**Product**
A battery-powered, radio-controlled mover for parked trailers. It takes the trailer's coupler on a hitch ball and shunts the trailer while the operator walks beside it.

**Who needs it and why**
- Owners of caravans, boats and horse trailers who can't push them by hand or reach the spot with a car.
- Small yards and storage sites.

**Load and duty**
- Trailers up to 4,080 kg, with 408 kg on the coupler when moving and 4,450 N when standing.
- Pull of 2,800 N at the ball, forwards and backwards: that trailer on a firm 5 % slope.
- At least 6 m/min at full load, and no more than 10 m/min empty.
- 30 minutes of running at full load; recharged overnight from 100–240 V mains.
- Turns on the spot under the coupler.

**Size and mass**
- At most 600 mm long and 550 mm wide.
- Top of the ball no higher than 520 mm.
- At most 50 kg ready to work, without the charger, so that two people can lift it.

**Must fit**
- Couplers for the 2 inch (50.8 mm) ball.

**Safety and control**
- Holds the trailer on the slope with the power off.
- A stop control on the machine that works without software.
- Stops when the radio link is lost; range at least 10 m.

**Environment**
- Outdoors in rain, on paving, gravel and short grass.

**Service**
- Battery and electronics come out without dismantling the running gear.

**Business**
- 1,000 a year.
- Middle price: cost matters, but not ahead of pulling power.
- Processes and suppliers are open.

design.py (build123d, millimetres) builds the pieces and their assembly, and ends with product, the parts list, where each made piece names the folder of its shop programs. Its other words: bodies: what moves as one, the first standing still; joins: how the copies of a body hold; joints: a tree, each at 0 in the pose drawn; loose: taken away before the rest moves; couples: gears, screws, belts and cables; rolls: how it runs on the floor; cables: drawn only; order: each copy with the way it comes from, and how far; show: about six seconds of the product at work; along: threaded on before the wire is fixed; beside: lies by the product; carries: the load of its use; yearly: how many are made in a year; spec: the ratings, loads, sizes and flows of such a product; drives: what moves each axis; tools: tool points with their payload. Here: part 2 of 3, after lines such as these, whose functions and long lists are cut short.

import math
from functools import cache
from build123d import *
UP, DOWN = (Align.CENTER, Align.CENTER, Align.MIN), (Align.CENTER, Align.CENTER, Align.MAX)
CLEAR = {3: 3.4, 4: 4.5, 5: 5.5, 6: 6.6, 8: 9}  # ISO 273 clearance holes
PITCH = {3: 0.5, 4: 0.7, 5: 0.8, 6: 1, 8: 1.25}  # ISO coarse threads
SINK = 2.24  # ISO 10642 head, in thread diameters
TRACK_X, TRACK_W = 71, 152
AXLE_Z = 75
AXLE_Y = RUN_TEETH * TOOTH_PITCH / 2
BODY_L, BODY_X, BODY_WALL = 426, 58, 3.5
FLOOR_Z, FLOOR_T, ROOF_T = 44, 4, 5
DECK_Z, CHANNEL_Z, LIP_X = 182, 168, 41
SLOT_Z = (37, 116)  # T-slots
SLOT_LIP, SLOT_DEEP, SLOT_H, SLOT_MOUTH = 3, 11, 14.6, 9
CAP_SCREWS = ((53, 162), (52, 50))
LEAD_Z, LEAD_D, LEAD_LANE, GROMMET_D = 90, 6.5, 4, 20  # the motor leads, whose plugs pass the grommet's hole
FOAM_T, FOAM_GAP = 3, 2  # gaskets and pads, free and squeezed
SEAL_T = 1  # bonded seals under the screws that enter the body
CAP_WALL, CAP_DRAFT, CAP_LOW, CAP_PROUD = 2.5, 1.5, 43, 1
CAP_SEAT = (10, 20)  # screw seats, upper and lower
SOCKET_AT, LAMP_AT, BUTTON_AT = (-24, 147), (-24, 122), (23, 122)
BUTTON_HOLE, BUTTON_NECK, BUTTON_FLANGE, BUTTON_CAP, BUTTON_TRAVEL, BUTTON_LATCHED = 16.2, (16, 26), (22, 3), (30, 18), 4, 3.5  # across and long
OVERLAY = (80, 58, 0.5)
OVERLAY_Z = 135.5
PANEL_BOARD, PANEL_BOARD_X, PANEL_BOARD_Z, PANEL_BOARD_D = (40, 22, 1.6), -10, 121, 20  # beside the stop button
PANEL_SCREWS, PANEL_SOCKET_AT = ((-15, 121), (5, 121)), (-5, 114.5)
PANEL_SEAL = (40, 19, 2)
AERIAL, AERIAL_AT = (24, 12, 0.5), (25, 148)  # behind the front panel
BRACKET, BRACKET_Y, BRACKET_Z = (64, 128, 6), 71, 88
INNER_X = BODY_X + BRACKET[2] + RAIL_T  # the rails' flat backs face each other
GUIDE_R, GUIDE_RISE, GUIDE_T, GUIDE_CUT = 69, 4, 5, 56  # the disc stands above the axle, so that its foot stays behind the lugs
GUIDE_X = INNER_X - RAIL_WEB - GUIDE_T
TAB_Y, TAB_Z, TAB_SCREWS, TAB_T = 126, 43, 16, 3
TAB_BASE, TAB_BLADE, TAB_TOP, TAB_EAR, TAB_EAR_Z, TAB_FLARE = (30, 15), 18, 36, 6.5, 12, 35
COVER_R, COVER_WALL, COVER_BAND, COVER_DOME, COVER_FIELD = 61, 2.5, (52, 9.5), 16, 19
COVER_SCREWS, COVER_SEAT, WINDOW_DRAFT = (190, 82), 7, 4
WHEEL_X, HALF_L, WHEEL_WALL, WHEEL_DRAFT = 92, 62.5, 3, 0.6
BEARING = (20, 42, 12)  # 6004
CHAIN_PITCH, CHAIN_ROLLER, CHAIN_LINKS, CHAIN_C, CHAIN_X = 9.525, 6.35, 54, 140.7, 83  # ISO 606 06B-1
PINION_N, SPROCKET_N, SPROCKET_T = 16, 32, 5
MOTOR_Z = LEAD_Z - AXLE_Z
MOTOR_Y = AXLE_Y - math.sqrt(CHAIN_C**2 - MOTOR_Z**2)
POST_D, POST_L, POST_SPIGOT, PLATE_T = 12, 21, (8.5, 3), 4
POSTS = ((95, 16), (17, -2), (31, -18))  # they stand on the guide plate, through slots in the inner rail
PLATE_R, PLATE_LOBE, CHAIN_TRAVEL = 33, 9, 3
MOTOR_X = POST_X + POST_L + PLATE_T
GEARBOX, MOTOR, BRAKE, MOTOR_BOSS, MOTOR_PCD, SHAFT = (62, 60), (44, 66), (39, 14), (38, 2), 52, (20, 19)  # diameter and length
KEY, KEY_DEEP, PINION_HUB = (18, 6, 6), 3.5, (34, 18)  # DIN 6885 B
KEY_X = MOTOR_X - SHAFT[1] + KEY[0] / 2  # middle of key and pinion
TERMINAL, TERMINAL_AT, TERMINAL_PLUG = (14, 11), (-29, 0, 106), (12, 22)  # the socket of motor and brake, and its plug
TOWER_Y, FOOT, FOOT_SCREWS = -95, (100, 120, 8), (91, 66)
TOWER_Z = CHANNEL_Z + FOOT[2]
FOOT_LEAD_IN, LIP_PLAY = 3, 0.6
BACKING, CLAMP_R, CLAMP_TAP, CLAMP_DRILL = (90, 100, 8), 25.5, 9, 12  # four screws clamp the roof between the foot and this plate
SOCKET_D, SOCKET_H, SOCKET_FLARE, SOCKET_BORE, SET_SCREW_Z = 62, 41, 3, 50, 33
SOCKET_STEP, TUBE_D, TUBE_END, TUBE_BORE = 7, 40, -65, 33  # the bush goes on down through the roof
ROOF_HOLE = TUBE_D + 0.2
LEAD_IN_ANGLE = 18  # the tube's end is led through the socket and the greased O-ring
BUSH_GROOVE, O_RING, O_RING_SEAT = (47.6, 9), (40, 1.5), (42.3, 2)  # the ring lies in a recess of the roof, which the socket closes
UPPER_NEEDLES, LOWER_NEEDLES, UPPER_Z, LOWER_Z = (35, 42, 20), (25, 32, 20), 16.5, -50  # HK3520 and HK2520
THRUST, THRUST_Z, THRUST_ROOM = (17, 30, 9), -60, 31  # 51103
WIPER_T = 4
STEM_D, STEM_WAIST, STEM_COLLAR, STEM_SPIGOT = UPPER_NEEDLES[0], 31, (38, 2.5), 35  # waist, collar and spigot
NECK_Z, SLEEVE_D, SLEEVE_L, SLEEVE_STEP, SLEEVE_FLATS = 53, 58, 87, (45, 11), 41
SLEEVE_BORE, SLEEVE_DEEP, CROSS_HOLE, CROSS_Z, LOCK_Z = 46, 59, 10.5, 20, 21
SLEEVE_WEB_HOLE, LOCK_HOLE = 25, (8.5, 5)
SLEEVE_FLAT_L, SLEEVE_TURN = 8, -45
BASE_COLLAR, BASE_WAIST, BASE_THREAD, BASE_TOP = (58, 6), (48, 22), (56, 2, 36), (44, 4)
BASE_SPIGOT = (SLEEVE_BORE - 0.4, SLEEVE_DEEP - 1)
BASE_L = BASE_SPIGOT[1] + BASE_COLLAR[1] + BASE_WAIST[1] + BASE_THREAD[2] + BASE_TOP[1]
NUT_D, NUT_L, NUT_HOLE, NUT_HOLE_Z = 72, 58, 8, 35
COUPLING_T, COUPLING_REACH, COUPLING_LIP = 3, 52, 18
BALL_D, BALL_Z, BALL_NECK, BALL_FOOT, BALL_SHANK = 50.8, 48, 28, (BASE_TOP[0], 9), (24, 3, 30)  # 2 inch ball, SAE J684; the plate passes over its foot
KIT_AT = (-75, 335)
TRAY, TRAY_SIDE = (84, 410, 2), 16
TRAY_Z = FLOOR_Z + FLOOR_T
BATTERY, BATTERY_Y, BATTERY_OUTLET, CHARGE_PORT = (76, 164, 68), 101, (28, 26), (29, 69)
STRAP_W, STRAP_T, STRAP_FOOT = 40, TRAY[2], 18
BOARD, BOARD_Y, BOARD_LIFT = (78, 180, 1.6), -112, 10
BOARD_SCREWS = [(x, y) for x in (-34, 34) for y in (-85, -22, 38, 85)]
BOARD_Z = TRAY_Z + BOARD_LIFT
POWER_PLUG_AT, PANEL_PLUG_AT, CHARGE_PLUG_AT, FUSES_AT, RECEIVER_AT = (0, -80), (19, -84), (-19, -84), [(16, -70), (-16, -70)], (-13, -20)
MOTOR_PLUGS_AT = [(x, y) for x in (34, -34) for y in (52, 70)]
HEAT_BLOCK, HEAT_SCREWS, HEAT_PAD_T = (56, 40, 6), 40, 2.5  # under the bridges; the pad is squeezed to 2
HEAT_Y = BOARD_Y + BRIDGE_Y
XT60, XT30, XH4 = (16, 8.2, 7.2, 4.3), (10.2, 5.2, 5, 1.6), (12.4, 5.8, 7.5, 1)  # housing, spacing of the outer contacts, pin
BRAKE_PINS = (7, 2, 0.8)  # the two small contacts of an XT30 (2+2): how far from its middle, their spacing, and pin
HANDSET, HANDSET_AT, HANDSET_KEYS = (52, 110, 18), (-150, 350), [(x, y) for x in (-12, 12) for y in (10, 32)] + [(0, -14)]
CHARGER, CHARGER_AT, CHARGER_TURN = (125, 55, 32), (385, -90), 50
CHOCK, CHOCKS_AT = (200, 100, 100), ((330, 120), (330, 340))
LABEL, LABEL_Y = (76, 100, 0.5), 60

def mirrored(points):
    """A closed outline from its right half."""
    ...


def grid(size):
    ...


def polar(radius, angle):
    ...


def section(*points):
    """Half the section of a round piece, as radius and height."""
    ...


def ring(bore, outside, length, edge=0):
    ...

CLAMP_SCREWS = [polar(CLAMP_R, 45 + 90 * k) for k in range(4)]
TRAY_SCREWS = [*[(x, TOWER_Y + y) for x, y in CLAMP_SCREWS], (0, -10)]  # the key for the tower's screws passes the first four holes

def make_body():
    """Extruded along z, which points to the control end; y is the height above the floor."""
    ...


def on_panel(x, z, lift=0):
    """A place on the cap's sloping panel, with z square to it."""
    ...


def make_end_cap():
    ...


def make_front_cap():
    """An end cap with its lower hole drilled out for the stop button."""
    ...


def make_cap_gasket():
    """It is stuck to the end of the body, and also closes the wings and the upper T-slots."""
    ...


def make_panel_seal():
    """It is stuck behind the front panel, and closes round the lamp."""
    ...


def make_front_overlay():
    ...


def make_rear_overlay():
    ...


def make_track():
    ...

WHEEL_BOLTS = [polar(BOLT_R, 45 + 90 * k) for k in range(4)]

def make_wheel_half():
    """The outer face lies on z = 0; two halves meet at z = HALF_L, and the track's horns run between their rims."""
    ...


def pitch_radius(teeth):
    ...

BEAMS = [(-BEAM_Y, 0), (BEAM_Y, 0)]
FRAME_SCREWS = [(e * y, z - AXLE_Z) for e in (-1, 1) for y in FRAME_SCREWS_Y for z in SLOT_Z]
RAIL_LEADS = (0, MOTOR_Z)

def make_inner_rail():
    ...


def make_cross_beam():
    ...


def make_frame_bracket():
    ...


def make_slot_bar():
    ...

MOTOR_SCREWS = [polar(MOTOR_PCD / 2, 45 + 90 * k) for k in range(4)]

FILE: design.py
def motor_plate(hand):
    """Built round the motor's axis; hand is 1 where the wheel lies toward +x."""
    posts = [(hand * (y - MOTOR_Y), z - MOTOR_Z) for y, z in POSTS]
    with BuildPart() as plate:
        with BuildSketch():
            Polygon(*posts[::hand], align=None)
            offset(amount=PLATE_LOBE)
            Circle(PLATE_R)
            with Locations(*posts):
                SlotCenterToCenter(CHAIN_TRAVEL, POST_SPIGOT[0] + 0.2, mode=Mode.SUBTRACT)
            Circle(MOTOR_BOSS[0] / 2 + 0.1, mode=Mode.SUBTRACT)
        extrude(amount=PLATE_T)
        with Locations(*[Location((x, y, 0), (180, 0, 0)) for x, y in MOTOR_SCREWS]):
            CounterSinkHole(CLEAR[5] / 2, 5 * SINK / 2, counter_sink_angle=90)
    return plate.part


def make_motor_plate_a():
    return motor_plate(1)


def make_motor_plate_b():
    return motor_plate(-1)


def make_motor_post():
    """Its spigot enters a slot of the motor plate."""
    bore, r, spigot, top = CLEAR[6] / 2, POST_D / 2, POST_SPIGOT[0] / 2, POST_L + POST_SPIGOT[1]
    with BuildPart() as post:
        revolve(section((bore, 0), (r - 0.3, 0), (r, 0.3), (r, POST_L), (spigot, POST_L), (spigot, top - 0.3), (spigot - 0.3, top), (bore, top)), Axis.Z)
    return post.part


TAB_RADIUS = TAB_T


def tab_foot():
    with BuildSketch() as foot:
        RectangleRounded(*TAB_BASE, 2)
        Rectangle(TAB_BLADE, TAB_EAR_Z, align=(Align.CENTER, Align.MIN))
        with GridLocations(TAB_SCREWS, 1, 2, 1):
            Circle(CLEAR[4] / 2, mode=Mode.SUBTRACT)
    return foot.sketch


def make_guide_tab():
    """Built round the middle of its two screws; the ears flare away from the track."""
    with BuildPart() as tab:
        extrude(tab_foot(), amount=TAB_T)
        with BuildSketch(Plane.XZ.offset(-TAB_EAR_Z)):
            with BuildLine():
                flat = Line((0, TAB_T / 2), (TAB_BLADE / 2, TAB_T / 2))
                bend = JernArc(flat @ 1, (1, 0), TAB_RADIUS + TAB_T / 2, TAB_FLARE)
                PolarLine(bend @ 1, TAB_EAR, TAB_FLARE)
            trace(line_width=TAB_T)
            mirror(about=Plane.YZ)
        extrude(amount=TAB_EAR_Z - TAB_TOP)
    return tab.part


def cover_form(w):
    """The side cover as one solid, w inside its skin; it stands on the rail's face at z = 0."""
    band_r, band_z = COVER_BAND
    field = COVER_DOME - w - (0 if w else 0.5)
    with BuildSketch(Plane.YZ) as half:
        with BuildLine():
            Polyline((0, field), (0, 0), (COVER_R - w, 0), (COVER_R - w - 0.4, band_z - w), (band_r - 0.4 * w, band_z - w), (band_r - 2 - 0.4 * w, band_z + 2 - w))
            TangentArc((COVER_FIELD, COVER_DOME - w), (band_r - 2 - 0.4 * w, band_z + 2 - w), tangent=(1, 0))
            Polyline((COVER_FIELD, COVER_DOME - w), (COVER_FIELD - 1, field), (0, field))
        make_face()
        fillet(half.vertices().sort_by(Axis.X)[-2], 0.6 if w else 2.5)
    with BuildPart() as form:
        revolve(Pos(AXLE_Y, 0) * half.sketch, Axis((AXLE_Y, 0, 0), (0, 0, -1)), 180)
        extrude(form.faces().filter_by(Axis.X), amount=AXLE_Y, dir=(-1, 0, 0))
        with BuildSketch(Plane.XY.offset(2)):  # humps over the feet of the guide tabs
            with Locations((TAB_Y, band_r - 3)):
                RectangleRounded(TAB_BASE[0] + 16 - 2 * w, 21 - 2 * w, 4 - w)
        extrude(amount=band_z + 1 - w, taper=4)
        mirror(about=Plane.YZ)
    return form.part


def tab_windows():
    """The guide tabs come up through these; the halves of the mould shut on their sides."""
    with BuildPart() as windows:
        with BuildSketch():
            with Locations(*[(e * TAB_Y, TAB_Z + TAB_EAR_Z - 1) for e in (-1, 1)]):
                RectangleRounded(TAB_BASE[0] + 7, 20, 1.5, align=(Align.CENTER, Align.MIN))
        extrude(amount=COVER_DOME, taper=-WINDOW_DRAFT)
    return windows.part


@cache
def make_side_cover():
    with BuildPart() as room:
        add(cover_form(COVER_WALL))
        with Locations(*grid(COVER_SCREWS)):
            Cone(4.5, 4.7, COVER_SEAT, align=UP, mode=Mode.SUBTRACT)
            with Locations((0, 0, COVER_SEAT - COVER_WALL)):
                Cone(7, 7.3, COVER_DOME, align=UP, mode=Mode.SUBTRACT)
    with BuildPart() as cover:
        add(cover_form(0))
        add(room.part, mode=Mode.SUBTRACT)
        with Locations(*grid(COVER_SCREWS)):
            Cone(CLEAR[4] / 2 + 0.15, CLEAR[4] / 2, COVER_SEAT, align=UP, mode=Mode.SUBTRACT)
            with Locations((0, 0, COVER_SEAT)):
                Cone(4.8, 5.2, COVER_DOME, align=UP, mode=Mode.SUBTRACT)
        add(tab_windows(), mode=Mode.SUBTRACT)
    return cover.part


# ---------------------------------------------------------------- tower

def make_foot_plate():
    with BuildPart() as plate:
        with BuildSketch() as flat:
            Rectangle(*FOOT[:2])
            chamfer(flat.vertices(), FOOT_LEAD_IN)
            Circle(SOCKET_D / 2 + 0.15, mode=Mode.SUBTRACT)
            with Locations(*grid(FOOT_SCREWS)):
                Circle(CLEAR[4] / 2, mode=Mode.SUBTRACT)  # the screws in the lips only place it; it is clamped from below
        extrude(amount=FOOT[2])
    return plate.part


def make_chock_label():
    """It says that the chocks belong under the trailer's wheels whenever the nut is slack."""
    with BuildPart() as label:
        with BuildSketch():
            RectangleRounded(*LABEL[:2], 3)
        extrude(amount=LABEL[2])
    return label.part


def make_backing_plate():
    """It lies under the roof, which it clamps to the tower's foot."""
    with BuildPart() as plate:
        with BuildSketch():
            RectangleRounded(*BACKING[:2], 6)
            Circle(ROOF_HOLE / 2, mode=Mode.SUBTRACT)
            with Locations(*CLAMP_SCREWS):
                Circle(CLEAR[6] / 2, mode=Mode.SUBTRACT)
        extrude(amount=BACKING[2])
    return plate.part


def socket_form(stock=0):
    """The stock lies in both bores until the socket has been welded."""
    r, bore, tube, foot = SOCKET_D / 2, SOCKET_BORE / 2, TUBE_D / 2, -FOOT[2]
    with BuildPart() as socket:
        revolve(section((tube - stock, foot), (r - 0.5, foot), (r, foot + 0.5), (r, 0), (r + SOCKET_FLARE, 0), (r + SOCKET_FLARE, 0.8), (r, SOCKET_FLARE + 0.8), (r, SOCKET_H - 1), (r - 1, SOCKET_H),
                        (bore + 0.5, SOCKET_H), (bore - stock, SOCKET_H - 0.5 - stock), (bore - stock, SOCKET_STEP), (tube + 1, SOCKET_STEP),
                        (tube - stock, SOCKET_STEP - (1 + stock) / math.tan(math.radians(LEAD_IN_ANGLE)))), Axis.Z)
    return socket.part


def make_tower_socket():
    """A MAG fillet round its flare joins it to the foot plate. The seam draws it in, so its bores and threads are cut after welding."""
    foot = -FOOT[2]
    with BuildPart() as socket:
        add(socket_form())
        with Locations((0, 0, SET_SCREW_Z)):
            Cylinder(8 / 2, SOCKET_D + 2, rotation=(90, 0, 0), mode=Mode.SUBTRACT)
            Cylinder(8 / 2, SOCKET_D + 2, rotation=(0, 90, 0), mode=Mode.SUBTRACT)
        with Locations(*[(x, y, foot) for x, y in CLAMP_SCREWS]):
            Cylinder(6 / 2, CLAMP_TAP, align=UP, mode=Mode.SUBTRACT)
            Cylinder((6 - PITCH[6]) / 2, CLAMP_DRILL, align=UP, mode=Mode.SUBTRACT)
    return socket.part


BUSH_D, BUSH_TUBE, NEEDLE_PRESS = SOCKET_BORE - 0.06, TUBE_D - 0.06, 0.03  # the cups' seats are N7
COLLAR_Z, O_RING_Z = UPPER_Z - 0.5 - STEM_COLLAR[1], -FOOT[2] - O_RING_SEAT[1] + O_RING[1] / 2


def make_swivel_bush():
    """A closed housing for the three bearings. It hangs in the socket by its shoulder, and keys the foot to the roof."""
    r, tube, bore, room, collar = BUSH_D / 2, BUSH_TUBE / 2, TUBE_BORE / 2, THRUST_ROOM / 2, STEM_COLLAR[0] / 2 + 0.5
    upper, lower = ((size[1] - NEEDLE_PRESS) / 2 for size in (UPPER_NEEDLES, LOWER_NEEDLES))
    lower_top, floor, cone_top = LOWER_Z + LOWER_NEEDLES[2], COLLAR_Z - 0.5, TUBE_END + 1 / math.tan(math.radians(LEAD_IN_ANGLE))
    with BuildPart() as bush:
        revolve(section((0, TUBE_END), (tube - 1, TUBE_END), (tube, cone_top), (tube, SOCKET_STEP), (r - 0.5, SOCKET_STEP), (r, SOCKET_STEP + 0.5), (r, SOCKET_H - 0.5), (r - 0.5, SOCKET_H),
                        (upper + 0.3, SOCKET_H), (upper, SOCKET_H - 1), (upper, UPPER_Z), (collar, UPPER_Z), (collar, floor), (bore + 1.5, floor), (bore, floor - 1.5), (bore, lower_top + 2),
                        (lower, lower_top), (lower, LOWER_Z), (room, LOWER_Z), (room, THRUST_Z), (0, THRUST_Z)), Axis.Z)
        with Locations((0, 0, SET_SCREW_Z - BUSH_GROOVE[1] / 2)):
            add(ring(BUSH_GROOVE[0], SOCKET_D, BUSH_GROOVE[1]), mode=Mode.SUBTRACT)
    return bush.part


STEM_SEAT, STEM_TOP, STEM_FILLET, COLLAR_FILLET = THRUST_Z + THRUST[2], NECK_Z + STEM_SPIGOT, 2, 0.6
STEM_FOOT, STEM_CONE_Z = STEM_SEAT - 3, LOWER_Z + LOWER_NEEDLES[2] + 2
STEM_PILOT, STEM_JOURNALS = THRUST[0] - 0.04, [size[0] - 0.01 for size in (UPPER_NEEDLES, LOWER_NEEDLES)]


def stem_form(stock=0):
    """The stock lies on the pilot and the two journals until they are hardened and ground."""
    pilot, waist, collar, shoulder = STEM_PILOT / 2, STEM_WAIST / 2, STEM_COLLAR[0] / 2, COLLAR_Z + STEM_COLLAR[1]
    upper, lower = (d / 2 for d in STEM_JOURNALS)
    with BuildPart() as stem:
        with BuildSketch(Plane.XZ) as half:
            Polygon((0, STEM_FOOT), (pilot - 0.5, STEM_FOOT), (pilot + stock, STEM_FOOT + 0.5 + stock), (pilot + stock, STEM_SEAT), (lower - 0.5, STEM_SEAT), (lower + stock, STEM_SEAT + 1.5 + 3 * stock),
                    (lower + stock, STEM_CONE_Z + 4 * stock), (waist, STEM_CONE_Z + 12), (waist, COLLAR_Z), (collar, COLLAR_Z), (collar, shoulder), (upper + stock, shoulder),
                    (upper + stock, STEM_TOP - 2 - 2 * stock), (upper - 1, STEM_TOP), (0, STEM_TOP), align=None)
            fillet(half.vertices().sort_by_distance((waist, COLLAR_Z))[0], STEM_FILLET)
            fillet(half.vertices().sort_by_distance((upper, shoulder))[0], COLLAR_FILLET)
        revolve(axis=Axis.Z)
    return stem.part


def make_tower_stem():
    """The needles run on its journals, and its collar lies under the upper bearing. It runs on into the sleeve at its full diameter."""
    with BuildPart() as stem:
        add(stem_form())
        with Locations((0, LOCK_HOLE[1] - STEM_D / 2, NECK_Z + LOCK_Z)):
            Cylinder(LOCK_HOLE[0] / 2, STEM_D, rotation=(90, 0, 0), align=UP, mode=Mode.SUBTRACT)  # takes the end of the sleeve's screw
    return stem.part


SLEEVE_H = SLEEVE_STEP[1] + SLEEVE_L


def make_tower_sleeve():
    r, bore, (step, low), stem, web = SLEEVE_D / 2, SLEEVE_BORE / 2, SLEEVE_STEP, STEM_D / 2 + 0.03, SLEEVE_WEB_HOLE / 2
    with BuildPart() as sleeve:
        revolve(section((stem + 0.5, 0), (step / 2 - 1, 0), (step / 2, 1), (step / 2, low), (r - 1.5, low), (r, low + 1.5), (r, SLEEVE_H - 1), (r - 1, SLEEVE_H), (bore + 1, SLEEVE_H), (bore, SLEEVE_H - 1),
                        (bore, SLEEVE_H - SLEEVE_DEEP), (web, SLEEVE_H - SLEEVE_DEEP), (web, STEM_SPIGOT), (stem, STEM_SPIGOT), (stem, 0.5)), Axis.Z)
        with GridLocations(SLEEVE_FLATS + 10, 1, 2, 1):
            Box(10, step, SLEEVE_FLAT_L, align=UP, mode=Mode.SUBTRACT)  # spanner flats
        with Locations((0, 0, SLEEVE_H - CROSS_Z)):
            Cylinder(CROSS_HOLE / 2, SLEEVE_D + 2, rotation=(0, 90, 0), mode=Mode.SUBTRACT)
        with Locations((0, 0, LOCK_Z)):
            Cylinder(8 / 2, SLEEVE_D, rotation=(90, 0, 0), align=UP, mode=Mode.SUBTRACT)  # its screw keys it to the stem
    return sleeve.part


# ---------------------------------------------------------------- ball kit

BASE_LEVELS = [BASE_SPIGOT[1], BASE_SPIGOT[1] + BASE_COLLAR[1], BASE_SPIGOT[1] + BASE_COLLAR[1] + BASE_WAIST[1], BASE_L - BASE_TOP[1]]
BASE_PIN_Z = BASE_SPIGOT[1] - CROSS_Z
BASE_TAP, BASE_DRILL = BALL_SHANK[2] + 3, BALL_SHANK[2] + 14
NUT_Z = BASE_LEVELS[3] - NUT_L


def make_ball_base():
    spigot, collar, waist, thread, top, shank = (v[0] / 2 for v in (BASE_SPIGOT, BASE_COLLAR, BASE_WAIST, BASE_THREAD, BASE_TOP, BALL_SHANK))
    a, b, c, d = BASE_LEVELS
    core = shank - BALL_SHANK[1] / 2
    with BuildPart() as base:
        revolve(section((0, 0), (spigot - 2, 0), (spigot, 2), (spigot, a), (collar - 0.5, a), (collar, a + 0.5), (collar, b - 0.5), (collar - 0.5, b), (waist, b), (waist, c),
                        (thread, c), (thread, d - 1.5), (thread - 1.5, d), (top, d), (top, BASE_L - 0.5), (top - 0.5, BASE_L),
                        (shank, BASE_L), (shank, BASE_L - BASE_TAP), (core, BASE_L - BASE_TAP), (core, BASE_L - BASE_DRILL), (0, BASE_L - BASE_DRILL - 0.36 * core)), Axis.Z)
        with Locations((0, 0, BASE_PIN_Z)):
            Cylinder(CROSS_HOLE / 2, SLEEVE_D, rotation=(0, 90, 0), mode=Mode.SUBTRACT)
    return base.part


NUT_HOLE_DEEP = 4
NUT_HOLES = [Rot(0, 0, 90 + 120 * k) * Pos(NUT_D / 2, 0, NUT_HOLE_Z) * Rot(0, 90, 0) for k in range(3)]


def make_locking_nut():
    """Threaded from end to end, so it keeps its hold when it is run up to the coupler."""
    r, thread = NUT_D / 2, BASE_THREAD[0] / 2
    with BuildPart() as nut:
        revolve(section((thread, 0), (r - 1, 0), (r, 1), (r, NUT_L - 1), (r - 1, NUT_L), (thread, NUT_L)), Axis.Z)
        with Locations(*NUT_HOLES):
            Cylinder(NUT_HOLE / 2, NUT_HOLE_DEEP, align=DOWN, mode=Mode.SUBTRACT)  # for the hook spanner
    return nut.part


COUPLING_RADIUS, COUPLING_HOLE = 3, BASE_TOP[0] + 1


def coupling_outline(reach):
    with BuildSketch() as flat:
        Circle(NUT_D / 2)
        Rectangle(reach, NUT_D, align=(Align.MIN, Align.CENTER))
        Circle(COUPLING_HOLE / 2, mode=Mode.SUBTRACT)
    return flat.sketch


def make_coupling_plate():
    start = COUPLING_REACH - COUPLING_T - COUPLING_RADIUS
    with BuildPart() as plate:
        extrude(coupling_outline(start), amount=COUPLING_T)
        with BuildSketch(Plane.XZ):
            with BuildLine():
                bend = JernArc((start, COUPLING_T / 2), (1, 0), COUPLING_RADIUS + COUPLING_T / 2, -90)
                PolarLine(bend @ 1, COUPLING_LIP - COUPLING_T - COUPLING_RADIUS, -90)
            trace(line_width=COUPLING_T)
        extrude(amount=NUT_D / 2, both=True)
    return plate.part


BALL_CROWN, BALL_BLEND, BALL_FLATS, BALL_FLAT_Z, BALL_NECK_Z = 1.5, 4, 36, 3, 22
BALL_TOP, BALL_RELIEF = BALL_Z + BALL_D / 2 - BALL_CROWN, BALL_SHANK[0] - 4


def ball_outline():
    """From the crown down to the rim of the foot."""
    r, neck = BALL_D / 2, BALL_NECK / 2
    crown = (math.sqrt(r**2 - (r - BALL_CROWN) ** 2), BALL_Z + r - BALL_CROWN)
    blend = math.acos((neck + BALL_BLEND) / (r + BALL_BLEND))
    under = (r * math.cos(blend), BALL_Z - r * math.sin(blend))
    with BuildLine() as outline:
        head = ThreePointArc(crown, (r, BALL_Z), under)
        throat = TangentArc(under, (neck, BALL_Z - (r + BALL_BLEND) * math.sin(blend)), tangent=head % 1)
        Line(throat @ 1, (neck, BALL_NECK_Z))
        TangentArc((neck, BALL_NECK_Z), (BALL_FOOT[0] / 2, BALL_FOOT[1]), tangent=(0, -1))
    return outline.line


def make_hitch_ball():
    shank, pitch, long = BALL_SHANK[0] / 2, *BALL_SHANK[1:]
    with BuildPart() as ball:
        with BuildSketch(Plane.XZ):
            with BuildLine() as line:
                add(ball_outline())
                Polyline((BALL_FOOT[0] / 2, BALL_FOOT[1]), (BALL_FOOT[0] / 2, 0), (BALL_RELIEF / 2, 0), (BALL_RELIEF / 2, -2 * pitch), (shank, -2 * pitch), (shank, 2 - long), (shank - 2, -long),
                         (0, -long), (0, BALL_TOP), line.vertices().sort_by(Axis.Y)[-1])
            make_face()
        revolve(axis=Axis.Z)
        with GridLocations(BALL_FLATS + 10, 1, 2, 1):
            with Locations((0, 0, BALL_FLAT_Z)):
                Box(10, BALL_D, BALL_NECK_Z - BALL_FLAT_Z, align=UP, mode=Mode.SUBTRACT)  # spanner flats
    return ball.part


# ---------------------------------------------------------------- electronics

STRAP_SPAN = BATTERY[1] + 2 * FOAM_GAP
STRAP_SCREWS_Y = [BATTERY_Y + e * (STRAP_SPAN / 2 + STRAP_T + STRAP_FOOT - 7) for e in (-1, 1)]
STRAP_NUTS, HEAT_NUTS = [(0, y) for y in STRAP_SCREWS_Y], [(s * HEAT_SCREWS / 2, HEAT_Y) for s in (-1, 1)]
TRAY_STANDOFFS = [(x, BOARD_Y + y) for x, y in BOARD_SCREWS]
STANDOFF_HOLE, STRAP_LIFT = {3: 4.2, 4: 7.1, 6: 8.7}, 8


def make_electronics_tray():
    wide, long, t = TRAY
    with BuildPart() as tray:
        with BuildSketch(Plane.XZ):
            with BuildLine():
                FilletPolyline(*mirrored([((wide - t) / 2, TRAY_SIDE), ((wide - t) / 2, t / 2)]), radius=1.5 * t)
            trace(line_width=t)
        extrude(amount=long / 2, both=True)
        for size, places in ((3, TRAY_STANDOFFS), (4, STRAP_NUTS), (6, TRAY_SCREWS)):
            with Locations(*places):
                Hole(STANDOFF_HOLE[size] / 2)
        with Locations(*[Location((x, y, 0), (180, 0, 0)) for x, y in HEAT_NUTS]):
            CounterSinkHole(CLEAR[3] / 2, 3 * SINK / 2, counter_sink_angle=90)
    return tray.part


def make_heat_block():
    """It leads the heat of the bridges into the tray, and so into the body."""
    with BuildPart() as block:
        Box(*HEAT_BLOCK, align=UP)
        with GridLocations(HEAT_SCREWS, 1, 2, 1):
            Hole(3 / 2)
    return block.part


STRAP_H = TRAY[2] + 2 * FOAM_GAP + BATTERY[2] - STRAP_LIFT


def make_battery_strap():
    """Its feet lie on z = 0, and it spans the battery along x."""
    t, leg = STRAP_T, (STRAP_SPAN + STRAP_T) / 2
    with BuildPart() as strap:
        with BuildSketch(Plane.XZ):
            with BuildLine():
                FilletPolyline(*mirrored([(leg + t / 2 + STRAP_FOOT, t / 2), (leg, t / 2), (leg, STRAP_H + t / 2)]), radius=1.5 * t)
            trace(line_width=t)
        extrude(amount=STRAP_W / 2, both=True)
        with Locations(*[(y - BATTERY_Y, 0) for y in STRAP_SCREWS_Y]):
            Hole(CLEAR[4] / 2)
    return strap.part


BATTERY_PAD = (60, STRAP_W)


def make_battery_pad():
    with BuildPart() as pad:
        with BuildSketch():
            RectangleRounded(*BATTERY_PAD, 3)
        extrude(amount=FOAM_T)
    return pad.part


def make_controller_board():
    with BuildPart() as board:
        with BuildSketch():
            RectangleRounded(*BOARD[:2], 2)
            with Locations(*BOARD_SCREWS):
                Circle(1.6, mode=Mode.SUBTRACT)
            with Locations(POWER_PLUG_AT), GridLocations(1, XT60[2], 1, 2):
                Circle(XT60[3] / 2 + 0.1, mode=Mode.SUBTRACT)
            with Locations(*MOTOR_PLUGS_AT), GridLocations(1, XT30[2], 1, 2):
                Circle(XT30[3] / 2 + 0.1, mode=Mode.SUBTRACT)
            with Locations(*[(x, y + BRAKE_PINS[0]) for x, y in MOTOR_PLUGS_AT]), GridLocations(BRAKE_PINS[1], 1, 2, 1):
                Circle(BRAKE_PINS[2] / 2 + 0.1, mode=Mode.SUBTRACT)
            with Locations(CHARGE_PLUG_AT), GridLocations(XT30[2], 1, 2, 1):
                Circle(XT30[3] / 2 + 0.1, mode=Mode.SUBTRACT)
            with Locations(*FUSES_AT):
                Circle(1.2, mode=Mode.SUBTRACT)  # pegs of the fuse holders
        extrude(amount=BOARD[2])
    return board.part


def make_panel_board():
    with BuildPart() as board:
        with BuildSketch():
            RectangleRounded(*PANEL_BOARD[:2], 2)
            with Locations(*[(x - PANEL_BOARD_X, z - PANEL_BOARD_Z) for x, z in PANEL_SCREWS]):
                Circle(1.6, mode=Mode.SUBTRACT)
        extrude(amount=PANEL_BOARD[2])
    return board.part


# ---------------------------------------------------------------- bought parts

HEX_KEY = {3: 2.5, 4: 3, 5: 4, 6: 5, 8: 6}
WASHER = (6.4, 12, 1.6)  # ISO 7089 M6


def shank(d, length):
    tip = min(0.12 * d, 0.6)
    return [(0, -length), (d / 2 - tip, -length), (d / 2, tip - length)]


def keyed_screw(outline, top, key, deep):
    with BuildPart() as screw:
        revolve(section(*outline, (0, top)), Axis.Z)
        with BuildSketch(Plane.XY.offset(top)):
            RegularPolygon(key / 2, 6, major_radius=False)
        extrude(amount=-deep, mode=Mode.SUBTRACT)
    return screw.part


def make_cap_screw(d, length):  # ISO 4762
    r = {4: 7, 5: 8.5, 6: 10}[d] / 2
    return keyed_screw([*shank(d, length), (d / 2, 0), (r, 0), (r, 0.9 * d), (r - 0.1 * d, d)], d, HEX_KEY[d], 0.55 * d)


def make_sunk_screw(d, length):  # ISO 10642
    return keyed_screw([*shank(d, length), (d / 2, -0.62 * d), (SINK * d / 2, 0)], 0, max(HEX_KEY[d] - 1, 2), 0.44 * d)


def make_button_screw(d, length):  # ISO 7380
    r, k = 0.95 * d, 0.55 * d
    return keyed_screw([*shank(d, length), (d / 2, 0), (r, 0), (r, 0.15 * k), (0.9 * r, 0.4 * k), (0.68 * r, 0.77 * k), (0.4 * r, k)], k, 0.6 * d, 0.6 * k)


def make_set_screw(d, length):  # ISO 4026
    return keyed_screw([*shank(d, length), (d / 2, 0)], 0, d / 2, 0.39 * length)


def make_pan_screw(d, length):  # ISO 7045, and the screw for plastics
    r, k = (4, 3.1) if d == 4 else (2.75, 2.4)
    with BuildPart() as screw:
        revolve(section(*shank(d, length), (d / 2, 0), (r, 0), (r, 0.45 * k), (0.85 * r, 0.8 * k), (0.6 * r, k), (0, k)), Axis.Z)
        with Locations((0, 0, k)), PolarLocations(0, 2, 0, 180):
            Box(r, 0.2 * d, 0.55 * k, align=DOWN, mode=Mode.SUBTRACT)
    return screw.part


def make_hex_bolt(d, length, flange=0):  # ISO 4017, or DIN 6921 with a flange
    flats, k = {6: (10, 6.6), 8: (13, 5.3)}[d]
    with BuildPart() as bolt:
        with BuildSketch():
            RegularPolygon(flats / 2, 6, major_radius=False)
        extrude(amount=k)
        Cone(0.475 * flats + 1.73 * k, 0.475 * flats, k, align=UP, mode=Mode.INTERSECT)
        revolve(section(*shank(d, length), (d / 2, 0), (0, 0)), Axis.Z)
        if flange:
            revolve(section((0, 0), (flange / 2, 0), (flange / 2, 1.1), (flats / 2 - 0.2, 2), (0, 2)), Axis.Z)
    return bolt.part


def make_clinch_nut():  # M6
    shank = STANDOFF_HOLE[6] / 2
    with BuildPart() as nut:
        revolve(section((3, -0.9), (shank, -0.9), (shank, 0), (5.5, 0), (5.5, 4), (3, 4)), Axis.Z)
    return nut.part


def make_circlip(groove, thick, lug, back):  # DIN 471; its gap is at -y
    inner = groove / 2
    with BuildPart() as clip:
        with BuildSketch():
            with Locations((0, 0.2 * back)):
                Circle(inner + 0.8 * back)
            with Locations((0, -0.6 * inner)):
                Rectangle(2.9 * lug, inner + lug, align=(Align.CENTER, Align.MAX))
            Circle(inner + lug, mode=Mode.INTERSECT)
            Circle(inner, mode=Mode.SUBTRACT)
            Rectangle(0.9 * lug, inner + 2 * lug, align=(Align.CENTER, Align.MAX), mode=Mode.SUBTRACT)
            with Locations(*[(s * 0.95 * lug, -math.sqrt((inner + lug / 2) ** 2 - (0.95 * lug) ** 2)) for s in (-1, 1)]):
                Circle(lug / 4, mode=Mode.SUBTRACT)
        extrude(amount=thick)
    return clip.part


def make_bearing_inner():
    return ring(BEARING[0], 27, BEARING[2], 0.3)


def make_bearing_outer():
    bore, r, wide = 13.55, BEARING[1] / 2, BEARING[2]
    with BuildPart() as outer:  # with its two seals
        revolve(section((bore, 0.4), (r - 3, 0.4), (r - 3, 0), (r - 0.3, 0), (r, 0.3), (r, wide - 0.3), (r - 0.3, wide), (r - 3, wide), (r - 3, wide - 0.4), (bore, wide - 0.4)), Axis.Z)
    return outer.part


THRUST_BALL, NEEDLE, NEEDLES, CUP_WALL = 4.76, 2.5, {35: 36, 25: 26}, 1


def thrust_washer(bore, outside):
    with BuildPart() as washer:
        add(ring(bore, outside, 2.9))
        fillet(washer.edges().group_by(Axis.Z)[0], 0.5)
        with Locations((0, 0, THRUST[2] / 2)):
            Torus((THRUST[0] + THRUST[1]) / 4, THRUST_BALL / 2 + 0.02, mode=Mode.SUBTRACT)
    return washer.part


def make_thrust_bearing():
    """The housing washer with the cage of balls on it."""
    middle = (THRUST[0] + THRUST[1]) / 4
    with BuildPart() as bearing:
        with Locations((0, 0, THRUST[2] / 2)):
            Cylinder(middle + 2.9, 1.8)
            Hole(middle - 2.9)
            with PolarLocations(middle, 13):
                Sphere(THRUST_BALL / 2)
        add(thrust_washer(THRUST[0] + 1, THRUST[1]))
    return bearing.part


def make_thrust_shaft_washer():
    return thrust_washer(THRUST[0], THRUST[1] - 0.2)


def make_needle_cup(bore, outside, long):
    with BuildPart() as cup:
        Cylinder(outside / 2, long)
        fillet(cup.edges().filter_by(GeomType.CIRCLE), 0.8 * CUP_WALL)  # drawn and rolled over
        Cylinder(outside / 2 - CUP_WALL, long - 2 * CUP_WALL, mode=Mode.SUBTRACT)
        Cylinder(bore / 2 + 0.2 * NEEDLE, long, mode=Mode.SUBTRACT)  # the lips keep the cage in
    return Pos(0, 0, long / 2) * cup.part


def make_needles(bore, outside, long):
    middle, room = (bore + NEEDLE) / 2, long - 2 * CUP_WALL
    with BuildPart() as needles:
        Cylinder(middle + 0.25 * NEEDLE, room - 0.2)  # the cage
        Cylinder(middle - 0.2 * NEEDLE, room, mode=Mode.SUBTRACT)
        with PolarLocations(middle, NEEDLES[bore]):
            Cylinder(NEEDLE / 2 - 0.01, room - 0.4 * NEEDLE - 0.6)
    return Pos(0, 0, long / 2) * needles.part


def make_wiper():
    bore, r = STEM_D / 2, UPPER_NEEDLES[1] / 2
    with BuildPart() as wiper:
        revolve(section((r - 1.2, 0), (r, 0), (r, WIPER_T), (bore + 0.6, WIPER_T), (bore - 0.3, WIPER_T - 1.3), (bore - 0.3, WIPER_T - 2.2), (bore + 0.6, WIPER_T - 2.4), (bore + 1.2, WIPER_T - 1), (r - 1.2, WIPER_T - 1)), Axis.Z)
    return wiper.part


def make_o_ring():
    with BuildPart() as o_ring:
        Torus((O_RING_SEAT[0] - O_RING[1]) / 2, O_RING[1] / 2)
    return o_ring.part


def make_gearbox():
    """Four planetary stages; the mounting face lies on z = 0 and the motor runs to +z."""
    (d, long), (boss, high), recess = GEARBOX, MOTOR_BOSS, PINION_HUB[0] / 2 + 0.5
    with BuildPart() as box:
        revolve(section((SHAFT[0] / 2 + 0.05, 0), (recess, 0), (recess, -high), (boss / 2, -high), (boss / 2, 0), (d / 2 - 0.5, 0), (d / 2, 0.5), (d / 2, 13.5), (d / 2 - 0.5, 14), (d / 2, 14.5),
                        (d / 2, long - 6.5), (d / 2 - 0.5, long - 6), (d / 2, long - 5.5), (d / 2, long), (0, long), (0, 14), (SHAFT[0] / 2 + 0.05, 14)), Axis.Z)
        with Locations(*MOTOR_SCREWS):
            Cylinder(5 / 2, 10, align=UP, mode=Mode.SUBTRACT)
    return box.part


PLUG_NOSE = (9, 7)

def make_motor():
    (d, long), start, (wide, high) = MOTOR, GEARBOX[1], TERMINAL
    end = start + long
    with BuildPart() as motor:
        revolve(section((0, start), (d / 2, start), (d / 2, end - 4.5), (d / 2 - 0.5, end - 4), (d / 2, end - 3.5), (d / 2, end), (0, end)), Axis.Z)
        with Locations(TERMINAL_AT):
            Box(wide + 4, wide, high, align=UP)
            Cylinder(PLUG_NOSE[0] / 2, PLUG_NOSE[1] + 0.5, align=UP, mode=Mode.SUBTRACT)
    return motor.part


def make_brake():
    """Springs press its disc on the motor's tail shaft until its coil draws them back."""
    (d, long), start = BRAKE, GEARBOX[1] + MOTOR[1]
    with BuildPart() as brake:
        revolve(section((0, start), (d / 2, start), (d / 2, start + long - 1.5), (d / 2 - 1.5, start + long), (0, start + long)), Axis.Z)
    return brake.part


def make_terminal_plug():
    (d, long), (nose, deep) = TERMINAL_PLUG, PLUG_NOSE
    with BuildPart() as plug:
        revolve(section((0, -long), (LEAD_D / 2 + 1, -long), (d / 2, 8 - long), (d / 2, 0), (nose / 2 + 0.02, 0), (nose / 2 + 0.02, deep - 0.5), (nose / 2 - 0.5, deep), (0, deep)), Axis.Z)
    return plug.part


KEY_SEAT = Pos(SHAFT[0] / 2 - KEY_DEEP, 0) * Rot(0, 90, 0)


def make_key():
    with BuildPart() as key:
        Box(*KEY, align=UP)
        chamfer(key.edges().filter_by(Axis.X), 0.3)
    return key.part


def make_motor_shaft():
    r, long = SHAFT[0] / 2, SHAFT[1]
    with BuildPart() as shaft:
        revolve(section((0, -long), (r - 0.5, -long), (r, 0.5 - long), (r, 14), (0, 14)), Axis.Z)
        with Locations(Pos(0, 0, KEY_X - MOTOR_X) * KEY_SEAT):
            Box(*KEY, align=UP, mode=Mode.SUBTRACT)
    return shaft.part


def chain_pins():
    """Every pin of the chain about the wheel's axis; one lies on +x, and the pinion stands toward -x."""
    big, small, motor = pitch_radius(SPROCKET_N), pitch_radius(PINION_N), Vector(MOTOR_Y - AXLE_Y, MOTOR_Z)
    line, spread = math.degrees(math.atan2(motor.Y, motor.X)), math.degrees(math.acos((big - small) / CHAIN_C))
    top, low = line - spread, line + spread
    leave, wrap = top * SPROCKET_N / 360, 2 * spread * PINION_N / 360
    run = (CHAIN_LINKS - wrap - SPROCKET_N * (1 - spread / 180)) / 2
    on_wheel, on_pinion = lambda a: Vector(polar(big, a)), lambda a: motor + polar(small, a)
    pins = []
    for k in range(CHAIN_LINKS):
        s = k - leave
        if s < 0:
            pins.append(on_wheel(k * 360 / SPROCKET_N))
        elif s < run:
            pins.append(on_wheel(top) + (on_pinion(top) - on_wheel(top)) * (s / run))
        elif s < run + wrap:
            pins.append(on_pinion(top + (s - run) * 360 / PINION_N))
        elif s < 2 * run + wrap:
            pins.append(on_pinion(low) + (on_wheel(low) - on_pinion(low)) * ((s - run - wrap) / run))
        else:
            pins.append(on_wheel((k - CHAIN_LINKS) * 360 / SPROCKET_N))
    return pins, (top - (leave + run) * 360 / PINION_N) % (360 / PINION_N)


def make_chain():
    pins = chain_pins()[0]
    links = [Location((p + q) / 2, math.degrees(math.atan2(q.Y - p.Y, q.X - p.X))) for p, q in zip(pins, pins[1:] + pins[:1])]
    with BuildPart() as chain:
        for first, z, thick in ((0, 2.86, 1.4), (1, 4.3, 1.05)):  # inner and outer plates
            with BuildSketch(Plane.XY.offset(z), Plane.XY.offset(-z - thick)):
                with Locations(*links[first::2]):
                    SlotCenterToCenter(CHAIN_PITCH, 8.2)
            extrude(amount=thick)
        with Locations(*pins):
            Cylinder(CHAIN_ROLLER / 2, 5.72)
            Cylinder(1.64, 13.5)
    return chain.part


def make_grommet():
    r = GROMMET_D / 2
    with BuildPart() as grommet:
        revolve(section((0, -2), (r + 2.5, -2), (r + 2.5, 0), (r, 0), (r, BODY_WALL), (r + 1, BODY_WALL), (r - 0.5, BODY_WALL + 2), (0, BODY_WALL + 2)), Axis.Z)
        with GridLocations(2 * LEAD_LANE, 1, 2, 1):
            Hole(LEAD_D / 2)
    return grommet.part


def make_battery():
    with BuildPart() as pack:
        Box(*BATTERY, align=UP)
        fillet(pack.edges(), 3)
        with Locations((BATTERY_OUTLET[0], -BATTERY[1] / 2, BATTERY_OUTLET[1])):
            Box(14, 6, 12)  # outlet of the power leads
        with Locations((*CHARGE_PORT, BATTERY[2])):
            add(make_board_socket(XT30))
    return pack.part


def make_heat_pad():
    with BuildPart() as pad:
        Box(*HEAT_BLOCK[:2], HEAT_PAD_T, align=UP)
    return pad.part


RECEIVER, RECEIVER_LIFT, RECEIVER_JACK = (29, 15, 1), 2.5, (24, -5.5, 6)


def make_receiver():
    """Built round the first pin of its header."""
    with BuildPart() as module:
        with Locations((1.27, -3.81)):
            Box(5, 10, RECEIVER_LIFT, align=UP)
        with Locations((13, RECEIVER_JACK[1], RECEIVER_LIFT)):
            Box(*RECEIVER, align=UP)
        with Locations(RECEIVER_JACK):
            Cylinder(1.5, RECEIVER_JACK[2] - RECEIVER_LIFT - RECEIVER[2], align=DOWN)  # the U.FL jack with the aerial's plug
    return module.part


def make_aerial():
    with BuildPart() as aerial:
        Box(*AERIAL, align=UP)
        Cylinder(1.5, 2, align=UP)  # where its lead is soldered
    return aerial.part


def make_handset():
    with BuildPart() as handset:
        with BuildSketch():
            RectangleRounded(*HANDSET[:2], 14)
        extrude(amount=HANDSET[2])
        fillet(handset.edges().filter_by(Plane.XY), 4)
        with Locations(*[(x, y, HANDSET[2]) for x, y in HANDSET_KEYS]):
            Cone(7, 6.5, 1.5, align=UP)
    return handset.part


PLUG_H = 12


def make_board_socket(size):
    long, wide, spacing, pin = size
    with BuildPart() as socket:
        with BuildSketch() as shell:
            Rectangle(long, wide)
            chamfer(shell.vertices().group_by(Axis.X)[0], wide / 3)  # the key
        extrude(amount=PLUG_H)
        with Locations((0, 0, PLUG_H)):
            Box(long - 4, wide - 2.4, 7, align=DOWN, mode=Mode.SUBTRACT)
        if size != XH4:
            with GridLocations(spacing, 1, 2, 1):
                Cylinder(pin / 2, 3, align=DOWN)
    return socket.part


def make_lead_plug(size):
    long, wide, spacing, pin = size
    with BuildPart() as plug:
        with BuildSketch() as shell:
            Rectangle(long, wide)
            chamfer(shell.vertices().group_by(Axis.X)[0], wide / 3)
        extrude(amount=8)
        Box(long - 3.96, wide - 2.36, 6.5, align=DOWN)
        with Locations((0, 0, 8)), GridLocations(spacing, 1, 2, 1):
            Cylinder(pin / 2 + 0.6, 4, align=UP)  # solder cups
    return plug.part


def with_brake_pins(plug, high):
    """An XT30 (2+2): the housing goes on to take the brake's two contacts."""
    with BuildPart() as longer:
        add(plug)
        with Locations((XT30[0] / 2, 0)):
            Box(2 * BRAKE_PINS[0] - XT30[0], XT30[1], high, align=(Align.MIN, Align.CENTER, Align.MIN))
    return longer.part


def make_motor_socket():
    reach, spacing, pin = BRAKE_PINS
    with BuildPart() as socket:
        add(with_brake_pins(make_board_socket(XT30), PLUG_H))
        with Locations((reach, 0)), GridLocations(1, spacing, 1, 2):
            Cylinder(pin / 2, 3, align=DOWN)
    return socket.part


def make_motor_plug():
    with BuildPart() as plug:
        add(with_brake_pins(make_lead_plug(XT30), 8))
        with Locations((MOTOR_PLUG_HOOD, 0, 8)):
            Box(12, LEAD_D + 1, 4, align=UP)  # the hood over its solder cups
    return plug.part


MOTOR_PLUG_HOOD, LAMP_H, BUTTON_STEM, BUTTON_THREAD = 2, 12.5, 8, 14


def make_button_body():
    """Its flange lies on the overlay at z = 0, and its threaded neck goes in through the panel."""
    (neck, deep), (flange, high) = BUTTON_NECK, BUTTON_FLANGE
    with BuildPart() as body:
        revolve(section((0, -deep), (neck / 2 - 0.5, -deep), (neck / 2 - 0.5, -BUTTON_THREAD), (neck / 2, -BUTTON_THREAD), (neck / 2, 0), (flange / 2, 0), (flange / 2, high), (0, high)), Axis.Z)
        with Locations((0, 0, high)):
            Cylinder(BUTTON_STEM / 2 + 0.05, 2 + BUTTON_TRAVEL, align=DOWN, mode=Mode.SUBTRACT)
    return body.part


def make_button_plunger():
    (d, top), high, stem = BUTTON_CAP, BUTTON_FLANGE[1], BUTTON_STEM / 2
    r, under = d / 2, high + BUTTON_TRAVEL + 0.2
    with BuildPart() as plunger:
        revolve(section((0, high - 1.8), (stem, high - 1.8), (stem, under), (r - 1, under), (r, under + 1), (r, top - 6), (r - 2, top - 3), (r - 6, top - 0.7), (r - 10, top), (0, top)), Axis.Z)
    return plunger.part


def make_lamp():
    with BuildPart() as lamp:  # on its spacer
        revolve(section((0, 0), (2, 0), (2, LAMP_H - 5.5), (1.5, LAMP_H - 5.5), (1.5, LAMP_H - 1.5), (0, LAMP_H - 1.5)), Axis.Z)
        with Locations((0, 0, LAMP_H - 1.5)):
            Sphere(1.5)
    return lamp.part


DUST_CAP_T, DUST_CAP_GAP = 1.3, 1  # its ring, free and squeezed under the socket's flange
SOCKET_LIFT = OVERLAY[2] + DUST_CAP_GAP


def make_charge_socket():
    with BuildPart() as socket:
        revolve(section((0, -14), (6, -14), (6, 0), (7.5, 0), (7.5, 1.5), (7, 2), (3.15, 2), (3.15, -8), (0, -8)), Axis.Z)
        with Locations((0, 0, -14)), GridLocations(6, 1, 2, 1):
            Box(0.4, 2.2, 4.5, align=DOWN)  # solder tags
    return socket.part


def make_socket_nut(d=12, flats=15):
    with BuildPart() as nut:
        with BuildSketch():
            RegularPolygon(flats / 2, 6, major_radius=False)
            Circle(d / 2, mode=Mode.SUBTRACT)
        extrude(amount=-3)
    return nut.part


def make_dust_cap():
    """It hangs open on its tether, toward -y."""
    with BuildPart() as cap:
        with BuildSketch():
            Circle(8.5)
            Rectangle(3.5, 19, align=(Align.CENTER, Align.MAX))
            with Locations((0, -19)):
                Circle(5)
            Circle(6, mode=Mode.SUBTRACT)
        extrude(amount=DUST_CAP_T)
        with Locations((0, -19)):
            Cone(3.2, 2.8, 6, align=UP)
    return cap.part


def make_shut_dust_cap():
    """It is pushed into its socket, and its tether stands in a loop toward -y."""
    top = DUST_CAP_GAP + 2
    with BuildPart() as cap:
        add(ring(12, 17, DUST_CAP_T))
        with BuildSketch(Plane.YZ):
            with BuildLine():
                FilletPolyline((-7, DUST_CAP_T / 2), (-11.5, DUST_CAP_T / 2), (-11.5, top + DUST_CAP_T / 2), (0, top + DUST_CAP_T / 2), radius=1.4)
            trace(line_width=DUST_CAP_T)
        extrude(amount=3.5 / 2, both=True)
        with Locations((0, 0, top)):
            Cylinder(5, DUST_CAP_T, align=UP)
            Cone(2.8, 3.2, 6 - DUST_CAP_T, align=DOWN)
    return cap.part


CHARGE_PLUG_L = 34


def make_charge_plug():
    with BuildPart() as plug:
        revolve(section((0, -9.5), (3.15, -9.5), (3.15, 0), (5.5, 0), (5.5, 14), (4.5, 20), (3.2, 21), (2.5, CHARGE_PLUG_L), (0, CHARGE_PLUG_L)), Axis.Z)
    return plug.part


def make_charger():
    with BuildPart() as charger:
        Box(*CHARGER, align=UP)
        fillet(charger.edges(), 4)
        with Locations((-CHARGER[0] / 2, 0, CHARGER[2] / 2)):
            Cone(5, 3, 14, rotation=(0, -90, 0), align=UP)  # strain relief
        with BuildSketch(Plane.YZ.offset(CHARGER[0] / 2)), Locations((0, CHARGER[2] / 2)):  # mains inlet, IEC 60320 C8
            SlotCenterToCenter(8.6, 9)
            with GridLocations(8.6, 1, 2, 1):
                Circle(1.2, mode=Mode.SUBTRACT)
        extrude(amount=-16, mode=Mode.SUBTRACT)
    return charger.part


def make_wheel_chock():
    long, wide, high = CHOCK
    with BuildPart() as chock:
        with BuildSketch(Plane.YZ):
            Polygon((-long / 2, 0), (long / 2, 0), (long / 2, high), (long / 4, high), (-long / 2, high / 10), align=None)
        extrude(amount=wide / 2, both=True)
    return chock.part


LOCK_PIN, LOCK_HEAD, BAIL = (10, 72), 17, (3, 48)


def make_lock_pin():
    """A pin along x, with its square wire bail toward +y."""
    (d, long), (wire, reach) = LOCK_PIN, BAIL
    with BuildPart() as pin:
        Cylinder(d / 2, long, rotation=(0, 90, 0))
        with Locations((long / 2 - 2, 0, 0)):
            Cylinder(LOCK_HEAD / 2, 9, rotation=(0, 90, 0))
        with BuildLine() as path:
            FilletPolyline((long / 2 - 2, 0), (long / 2 - 2, reach), (3 - long / 2, reach), (3 - long / 2, 0), radius=5)
        with BuildSketch(Plane((long / 2 - 2, 0, 0), z_dir=(0, 1, 0))):
            Circle(wire / 2)
        sweep(path=path.line)
    return pin.part


# ---------------------------------------------------------------- places

SIDES = (1, -1)  # right, left: the left track unit is the right one turned about z
CORNERS = [(side, end) for side in SIDES for end in (-1, 1)]
CORNER_NAMES = ("right front", "right rear", "left rear", "left front")
TURNED, FLIPPED = Rot(0, 0, 180), Rot(0, 180, 0)


def unit(side, x, y=0, z=0):
    """A place in a track unit: x out from the centre plane, y along the track, z above the axles."""
    return Rot(0, 0, 90 - 90 * side) * Plane((x, y, AXLE_Z + z), x_dir=(0, 1, 0), z_dir=(1, 0, 0)).location


def inward(side, x, y=0, z=0):
    return unit(side, x, y, z) * FLIPPED


def each(place, x, points):
    return [place(side, x, y, z) for side in SIDES for y, z in points]


def axles(x, thick=None, place=unit):
    """At the four axles with +x toward the nearer end; a piece that is thick so much is flipped for that, the others are turned."""
    return [place(side, x, end * AXLE_Y) * (Pos() if end > 0 else TURNED if thick is None else Pos(0, 0, thick) * FLIPPED) for side, end in CORNERS]


def motors(x, turn=0):
    return [unit(side, x, end * MOTOR_Y, MOTOR_Z) * Rot(0, 0, 90 + end * (turn - 90)) for side, end in CORNERS]


def cap_place(end):
    return Rot(0, 0, 90 + 90 * end) * Plane((0, -BODY_L / 2 - FOAM_GAP, 0), x_dir=(1, 0, 0), z_dir=(0, -1, 0)).location


FRONT, REAR = cap_place(-1), cap_place(1)
UPPER_SEATS, LOWER_SEATS = ([end * Pos(s * x, z, seat) for end in (FRONT, REAR) for s in SIDES] for (x, z), seat in zip(CAP_SCREWS, CAP_SEAT))
TRAY_SEATS = [Pos(x, y, FLOOR_Z) * FLIPPED for x, y in TRAY_SCREWS]
DOMES = [Pos(0, 0, GUIDE_RISE) * place for place in axles(GUIDE_X, place=inward)]
TERMINALS = [place * Pos(*TERMINAL_AT) for place in motors(MOTOR_X)]
WHEEL_FACES = [place * Pos(x, y) for place in axles(WHEEL_X) for x, y in WHEEL_BOLTS]
TRACKS = unit(1, TRACK_X) * TURNED, unit(-1, TRACK_X)
TOWER = Pos(0, TOWER_Y, TOWER_Z)
BACKING_Z = CHANNEL_Z - ROOF_T - BACKING[2]
SLEEVE = TOWER * Pos(0, 0, NECK_Z) * Rot(0, 0, SLEEVE_TURN)
KIT = Plane((*KIT_AT, NUT_D / 2), x_dir=(0, 1, 0), z_dir=(1, 0, 0)).location
PINION_TURN = chain_pins()[1]
CONTROLLER = Pos(0, BOARD_Y, BOARD_Z)
ON_BOARD = CONTROLLER * Pos(0, 0, BOARD[2])
POWER_PLUG = ON_BOARD * Pos(*POWER_PLUG_AT) * Rot(0, 0, 90)
MOTOR_PLUGS = [ON_BOARD * Pos(x, y) * Rot(0, 0, 90) for x, y in MOTOR_PLUGS_AT]
PANEL = FRONT * Pos(0, 0, PANEL_BOARD_D + PANEL_BOARD[2])
PANEL_PLUG = FRONT * Pos(*PANEL_SOCKET_AT, PANEL_BOARD_D) * FLIPPED
SOCKETS = [FRONT * on_panel(*SOCKET_AT), REAR * on_panel(*BUTTON_AT)]
STOP_PLACE = FRONT * on_panel(*BUTTON_AT)
AERIAL_PLACE = FRONT * on_panel(*AERIAL_AT, -CAP_WALL) * FLIPPED
CHARGER_PLACE = Pos(*CHARGER_AT) * Rot(0, 0, CHARGER_TURN)
BATTERY_Z = TRAY_Z + TRAY[2] + FOAM_GAP
PACK = Pos(0, BATTERY_Y, BATTERY_Z)
PADS = [PACK * Plane(origin, x_dir=along, z_dir=out).location for origin, along, out in (  # stuck on the pack, and squeezed by tray and strap
    ((0, 0, BATTERY[2]), (0, 1, 0), (0, 0, 1)),
    *[((0, s * BATTERY[1] / 4, 0), (0, 1, 0), (0, 0, -1)) for s in SIDES],
    *[((s * BATTERY[0] / 2, 0, STRAP_W / 2 + 3), (0, 1, 0), (s, 0, 0)) for s in SIDES],
    *[((0, s * BATTERY[1] / 2, BATTERY[2] / 2), (0, 0, 1), (0, s, 0)) for s in SIDES])]
CHARGE_LEAD_PLUGS = [ON_BOARD * Pos(*CHARGE_PLUG_AT, PLUG_H), PACK * Pos(*CHARGE_PORT, BATTERY[2] + PLUG_H)]

if __name__ == "__main__":
    cap, track, half, cover, plate_a, plate_b = make_end_cap(), make_track(), make_wheel_half(), make_side_cover(), make_motor_plate_a(), make_motor_plate_b()
    copies = lambda piece, places: [place * piece for place in places]
    both = lambda first, second: [place for pair in zip(first, second) for place in pair]
    bearings = both(axles(WHEEL_X), axles(WHEEL_X + 2 * HALF_L - BEARING[2]))
    assembly = Compound(children=[
        Rot(90, 0, 0) * make_body(),  # Body-1
        *copies(make_cap_gasket(), [end * Pos(0, 0, -FOAM_GAP) for end in (FRONT, REAR)]),  # Cap gasket
        FRONT * make_front_cap(),  # Front cap-1
        REAR * cap,  # End cap-1
        FRONT * on_panel(PANEL_BOARD_X, PANEL_BOARD_Z, -CAP_WALL - PANEL_SEAL[2]) * make_panel_seal(),  # Panel seal-1
        *copies(ring(5, 10, SEAL_T), UPPER_SEATS + LOWER_SEATS),  # Cap screw seal
        *copies(make_button_screw(5, 25), [seat * Pos(0, 0, SEAL_T) for seat in UPPER_SEATS]),  # Upper cap screw
        *copies(make_button_screw(5, 35), [seat * Pos(0, 0, SEAL_T) for seat in LOWER_SEATS]),  # Lower cap screw
        FRONT * on_panel(0, OVERLAY_Z) * make_front_overlay(),  # Front overlay-1
        REAR * on_panel(0, OVERLAY_Z) * make_rear_overlay(),  # Rear overlay-1
        SOCKETS[0] * Pos(0, 0, OVERLAY[2]) * Rot(0, 0, -35) * make_dust_cap(),  # Dust cap-1
        SOCKETS[1] * Pos(0, 0, OVERLAY[2]) * Rot(0, 0, -35) * make_shut_dust_cap(),  # Shut dust cap-1
        *copies(make_charge_socket(), [place * Pos(0, 0, SOCKET_LIFT) for place in SOCKETS]),  # Charge socket
        *copies(make_socket_nut(), [place * Pos(0, 0, -CAP_WALL) for place in SOCKETS]),  # Socket nut
        SOCKETS[0] * Pos(0, 0, SOCKET_LIFT + 2) * make_charge_plug(),  # Charge plug-1
        CHARGER_PLACE * make_charger(),  # Charger-1
        Pos(*HANDSET_AT) * make_handset(),  # Handset-1
        *copies(make_wheel_chock(), [Pos(x, y) for x, y in CHOCKS_AT]),  # Wheel chock
        Pos(0, LABEL_Y, CHANNEL_Z) * make_chock_label(),  # Chock label-1
        AERIAL_PLACE * make_aerial(),  # Aerial-1
        FRONT * Pos(PANEL_BOARD_X, PANEL_BOARD_Z, PANEL_BOARD_D) * make_panel_board(),  # Panel board-1
        *copies(make_pan_screw(2.9, 8), [FRONT * Pos(x, z, PANEL_BOARD_D) * FLIPPED for x, z in PANEL_SCREWS]),  # Panel screw
        STOP_PLACE * Pos(0, 0, OVERLAY[2]) * make_button_body(),  # Stop button-1
        STOP_PLACE * Pos(0, 0, OVERLAY[2]) * make_button_plunger(),  # Stop button plunger-1
        STOP_PLACE * Pos(0, 0, -CAP_WALL) * make_socket_nut(BUTTON_NECK[0], 19),  # Stop button nut-1
        PANEL * Pos(*LAMP_AT) * make_lamp(),  # Status lamp-1
        *copies(make_board_socket(XH4), (ON_BOARD * Pos(*PANEL_PLUG_AT), PANEL_PLUG)),  # Signal socket
        *copies(make_lead_plug(XH4), (ON_BOARD * Pos(*PANEL_PLUG_AT, PLUG_H), PANEL_PLUG * Pos(0, 0, PLUG_H))),  # Signal plug
        Pos(0, 0, TRAY_Z) * make_electronics_tray(),  # Electronics tray-1
        *copies(ring(3, STANDOFF_HOLE[3], BOARD_LIFT), [Pos(x, y, TRAY_Z) for x, y in TRAY_STANDOFFS]),  # Board standoff
        *copies(ring(4, STANDOFF_HOLE[4], STRAP_LIFT), [Pos(x, y, TRAY_Z) for x, y in STRAP_NUTS]),  # Tray standoff
        *copies(make_clinch_nut(), [Pos(x, y, TRAY_Z + TRAY[2]) for x, y in TRAY_SCREWS]),  # Tray nut
        *copies(ring(6, 11, SEAL_T), TRAY_SEATS),  # Tray screw seal
        *copies(make_button_screw(6, 12), [seat * Pos(0, 0, SEAL_T) for seat in TRAY_SEATS]),  # Tray screw
        Pos(0, HEAT_Y, TRAY_Z + TRAY[2]) * make_heat_block(),  # Heat block-1
        *copies(make_sunk_screw(3, 6), [Pos(x, y, TRAY_Z) * FLIPPED for x, y in HEAT_NUTS]),  # Heat block screw
        Pos(0, HEAT_Y, TRAY_Z + TRAY[2] + HEAT_BLOCK[2]) * make_heat_pad(),  # Heat pad-1
        CONTROLLER * make_controller_board(),  # Controller board-1
        *copies(make_pan_screw(3, 6), [ON_BOARD * Pos(x, y) for x, y in BOARD_SCREWS]),  # Board screw
        ON_BOARD * Pos(*RECEIVER_AT) * make_receiver(),  # Receiver-1
        POWER_PLUG * make_board_socket(XT60),  # Power socket-1
        POWER_PLUG * Pos(0, 0, PLUG_H) * make_lead_plug(XT60),  # Power plug-1
        ON_BOARD * Pos(*CHARGE_PLUG_AT) * make_board_socket(XT30),  # Charge lead socket-1
        *copies(make_motor_socket(), MOTOR_PLUGS),  # Motor socket
        *copies(make_motor_plug(), [place * Pos(0, 0, PLUG_H) for place in MOTOR_PLUGS]),  # Motor plug
        PACK * make_battery(),  # Battery-1
        *copies(make_battery_pad(), PADS),  # Battery pad
        *copies(make_lead_plug(XT30), CHARGE_LEAD_PLUGS),  # Charge lead plug
        Pos(0, BATTERY_Y, TRAY_Z + STRAP_LIFT) * Rot(0, 0, 90) * make_battery_strap(),  # Battery strap-1
        *copies(make_button_screw(4, 8), [Pos(0, y, TRAY_Z + STRAP_LIFT + STRAP_T) for y in STRAP_SCREWS_Y]),  # Strap screw
        *copies(make_grommet(), each(inward, BODY_X, [RAIL_LEADS])),  # Body grommet
        *copies(make_slot_bar(), each(inward, BODY_X - SLOT_LIP, [(0, z - AXLE_Z) for z in SLOT_Z])),  # Slot bar
        *copies(make_frame_bracket(), each(unit, BODY_X, [(e * BRACKET_Y, BRACKET_Z - AXLE_Z) for e in (-1, 1)])),  # Frame bracket
        *copies(make_inner_rail(), [inward(side, INNER_X) for side in SIDES]),  # Inner rail
        *copies(make_sunk_screw(8, 30), each(unit, INNER_X, FRAME_SCREWS)),  # Frame screw
        *copies(make_cross_beam(), each(unit, INNER_X, BEAMS)),  # Cross beam
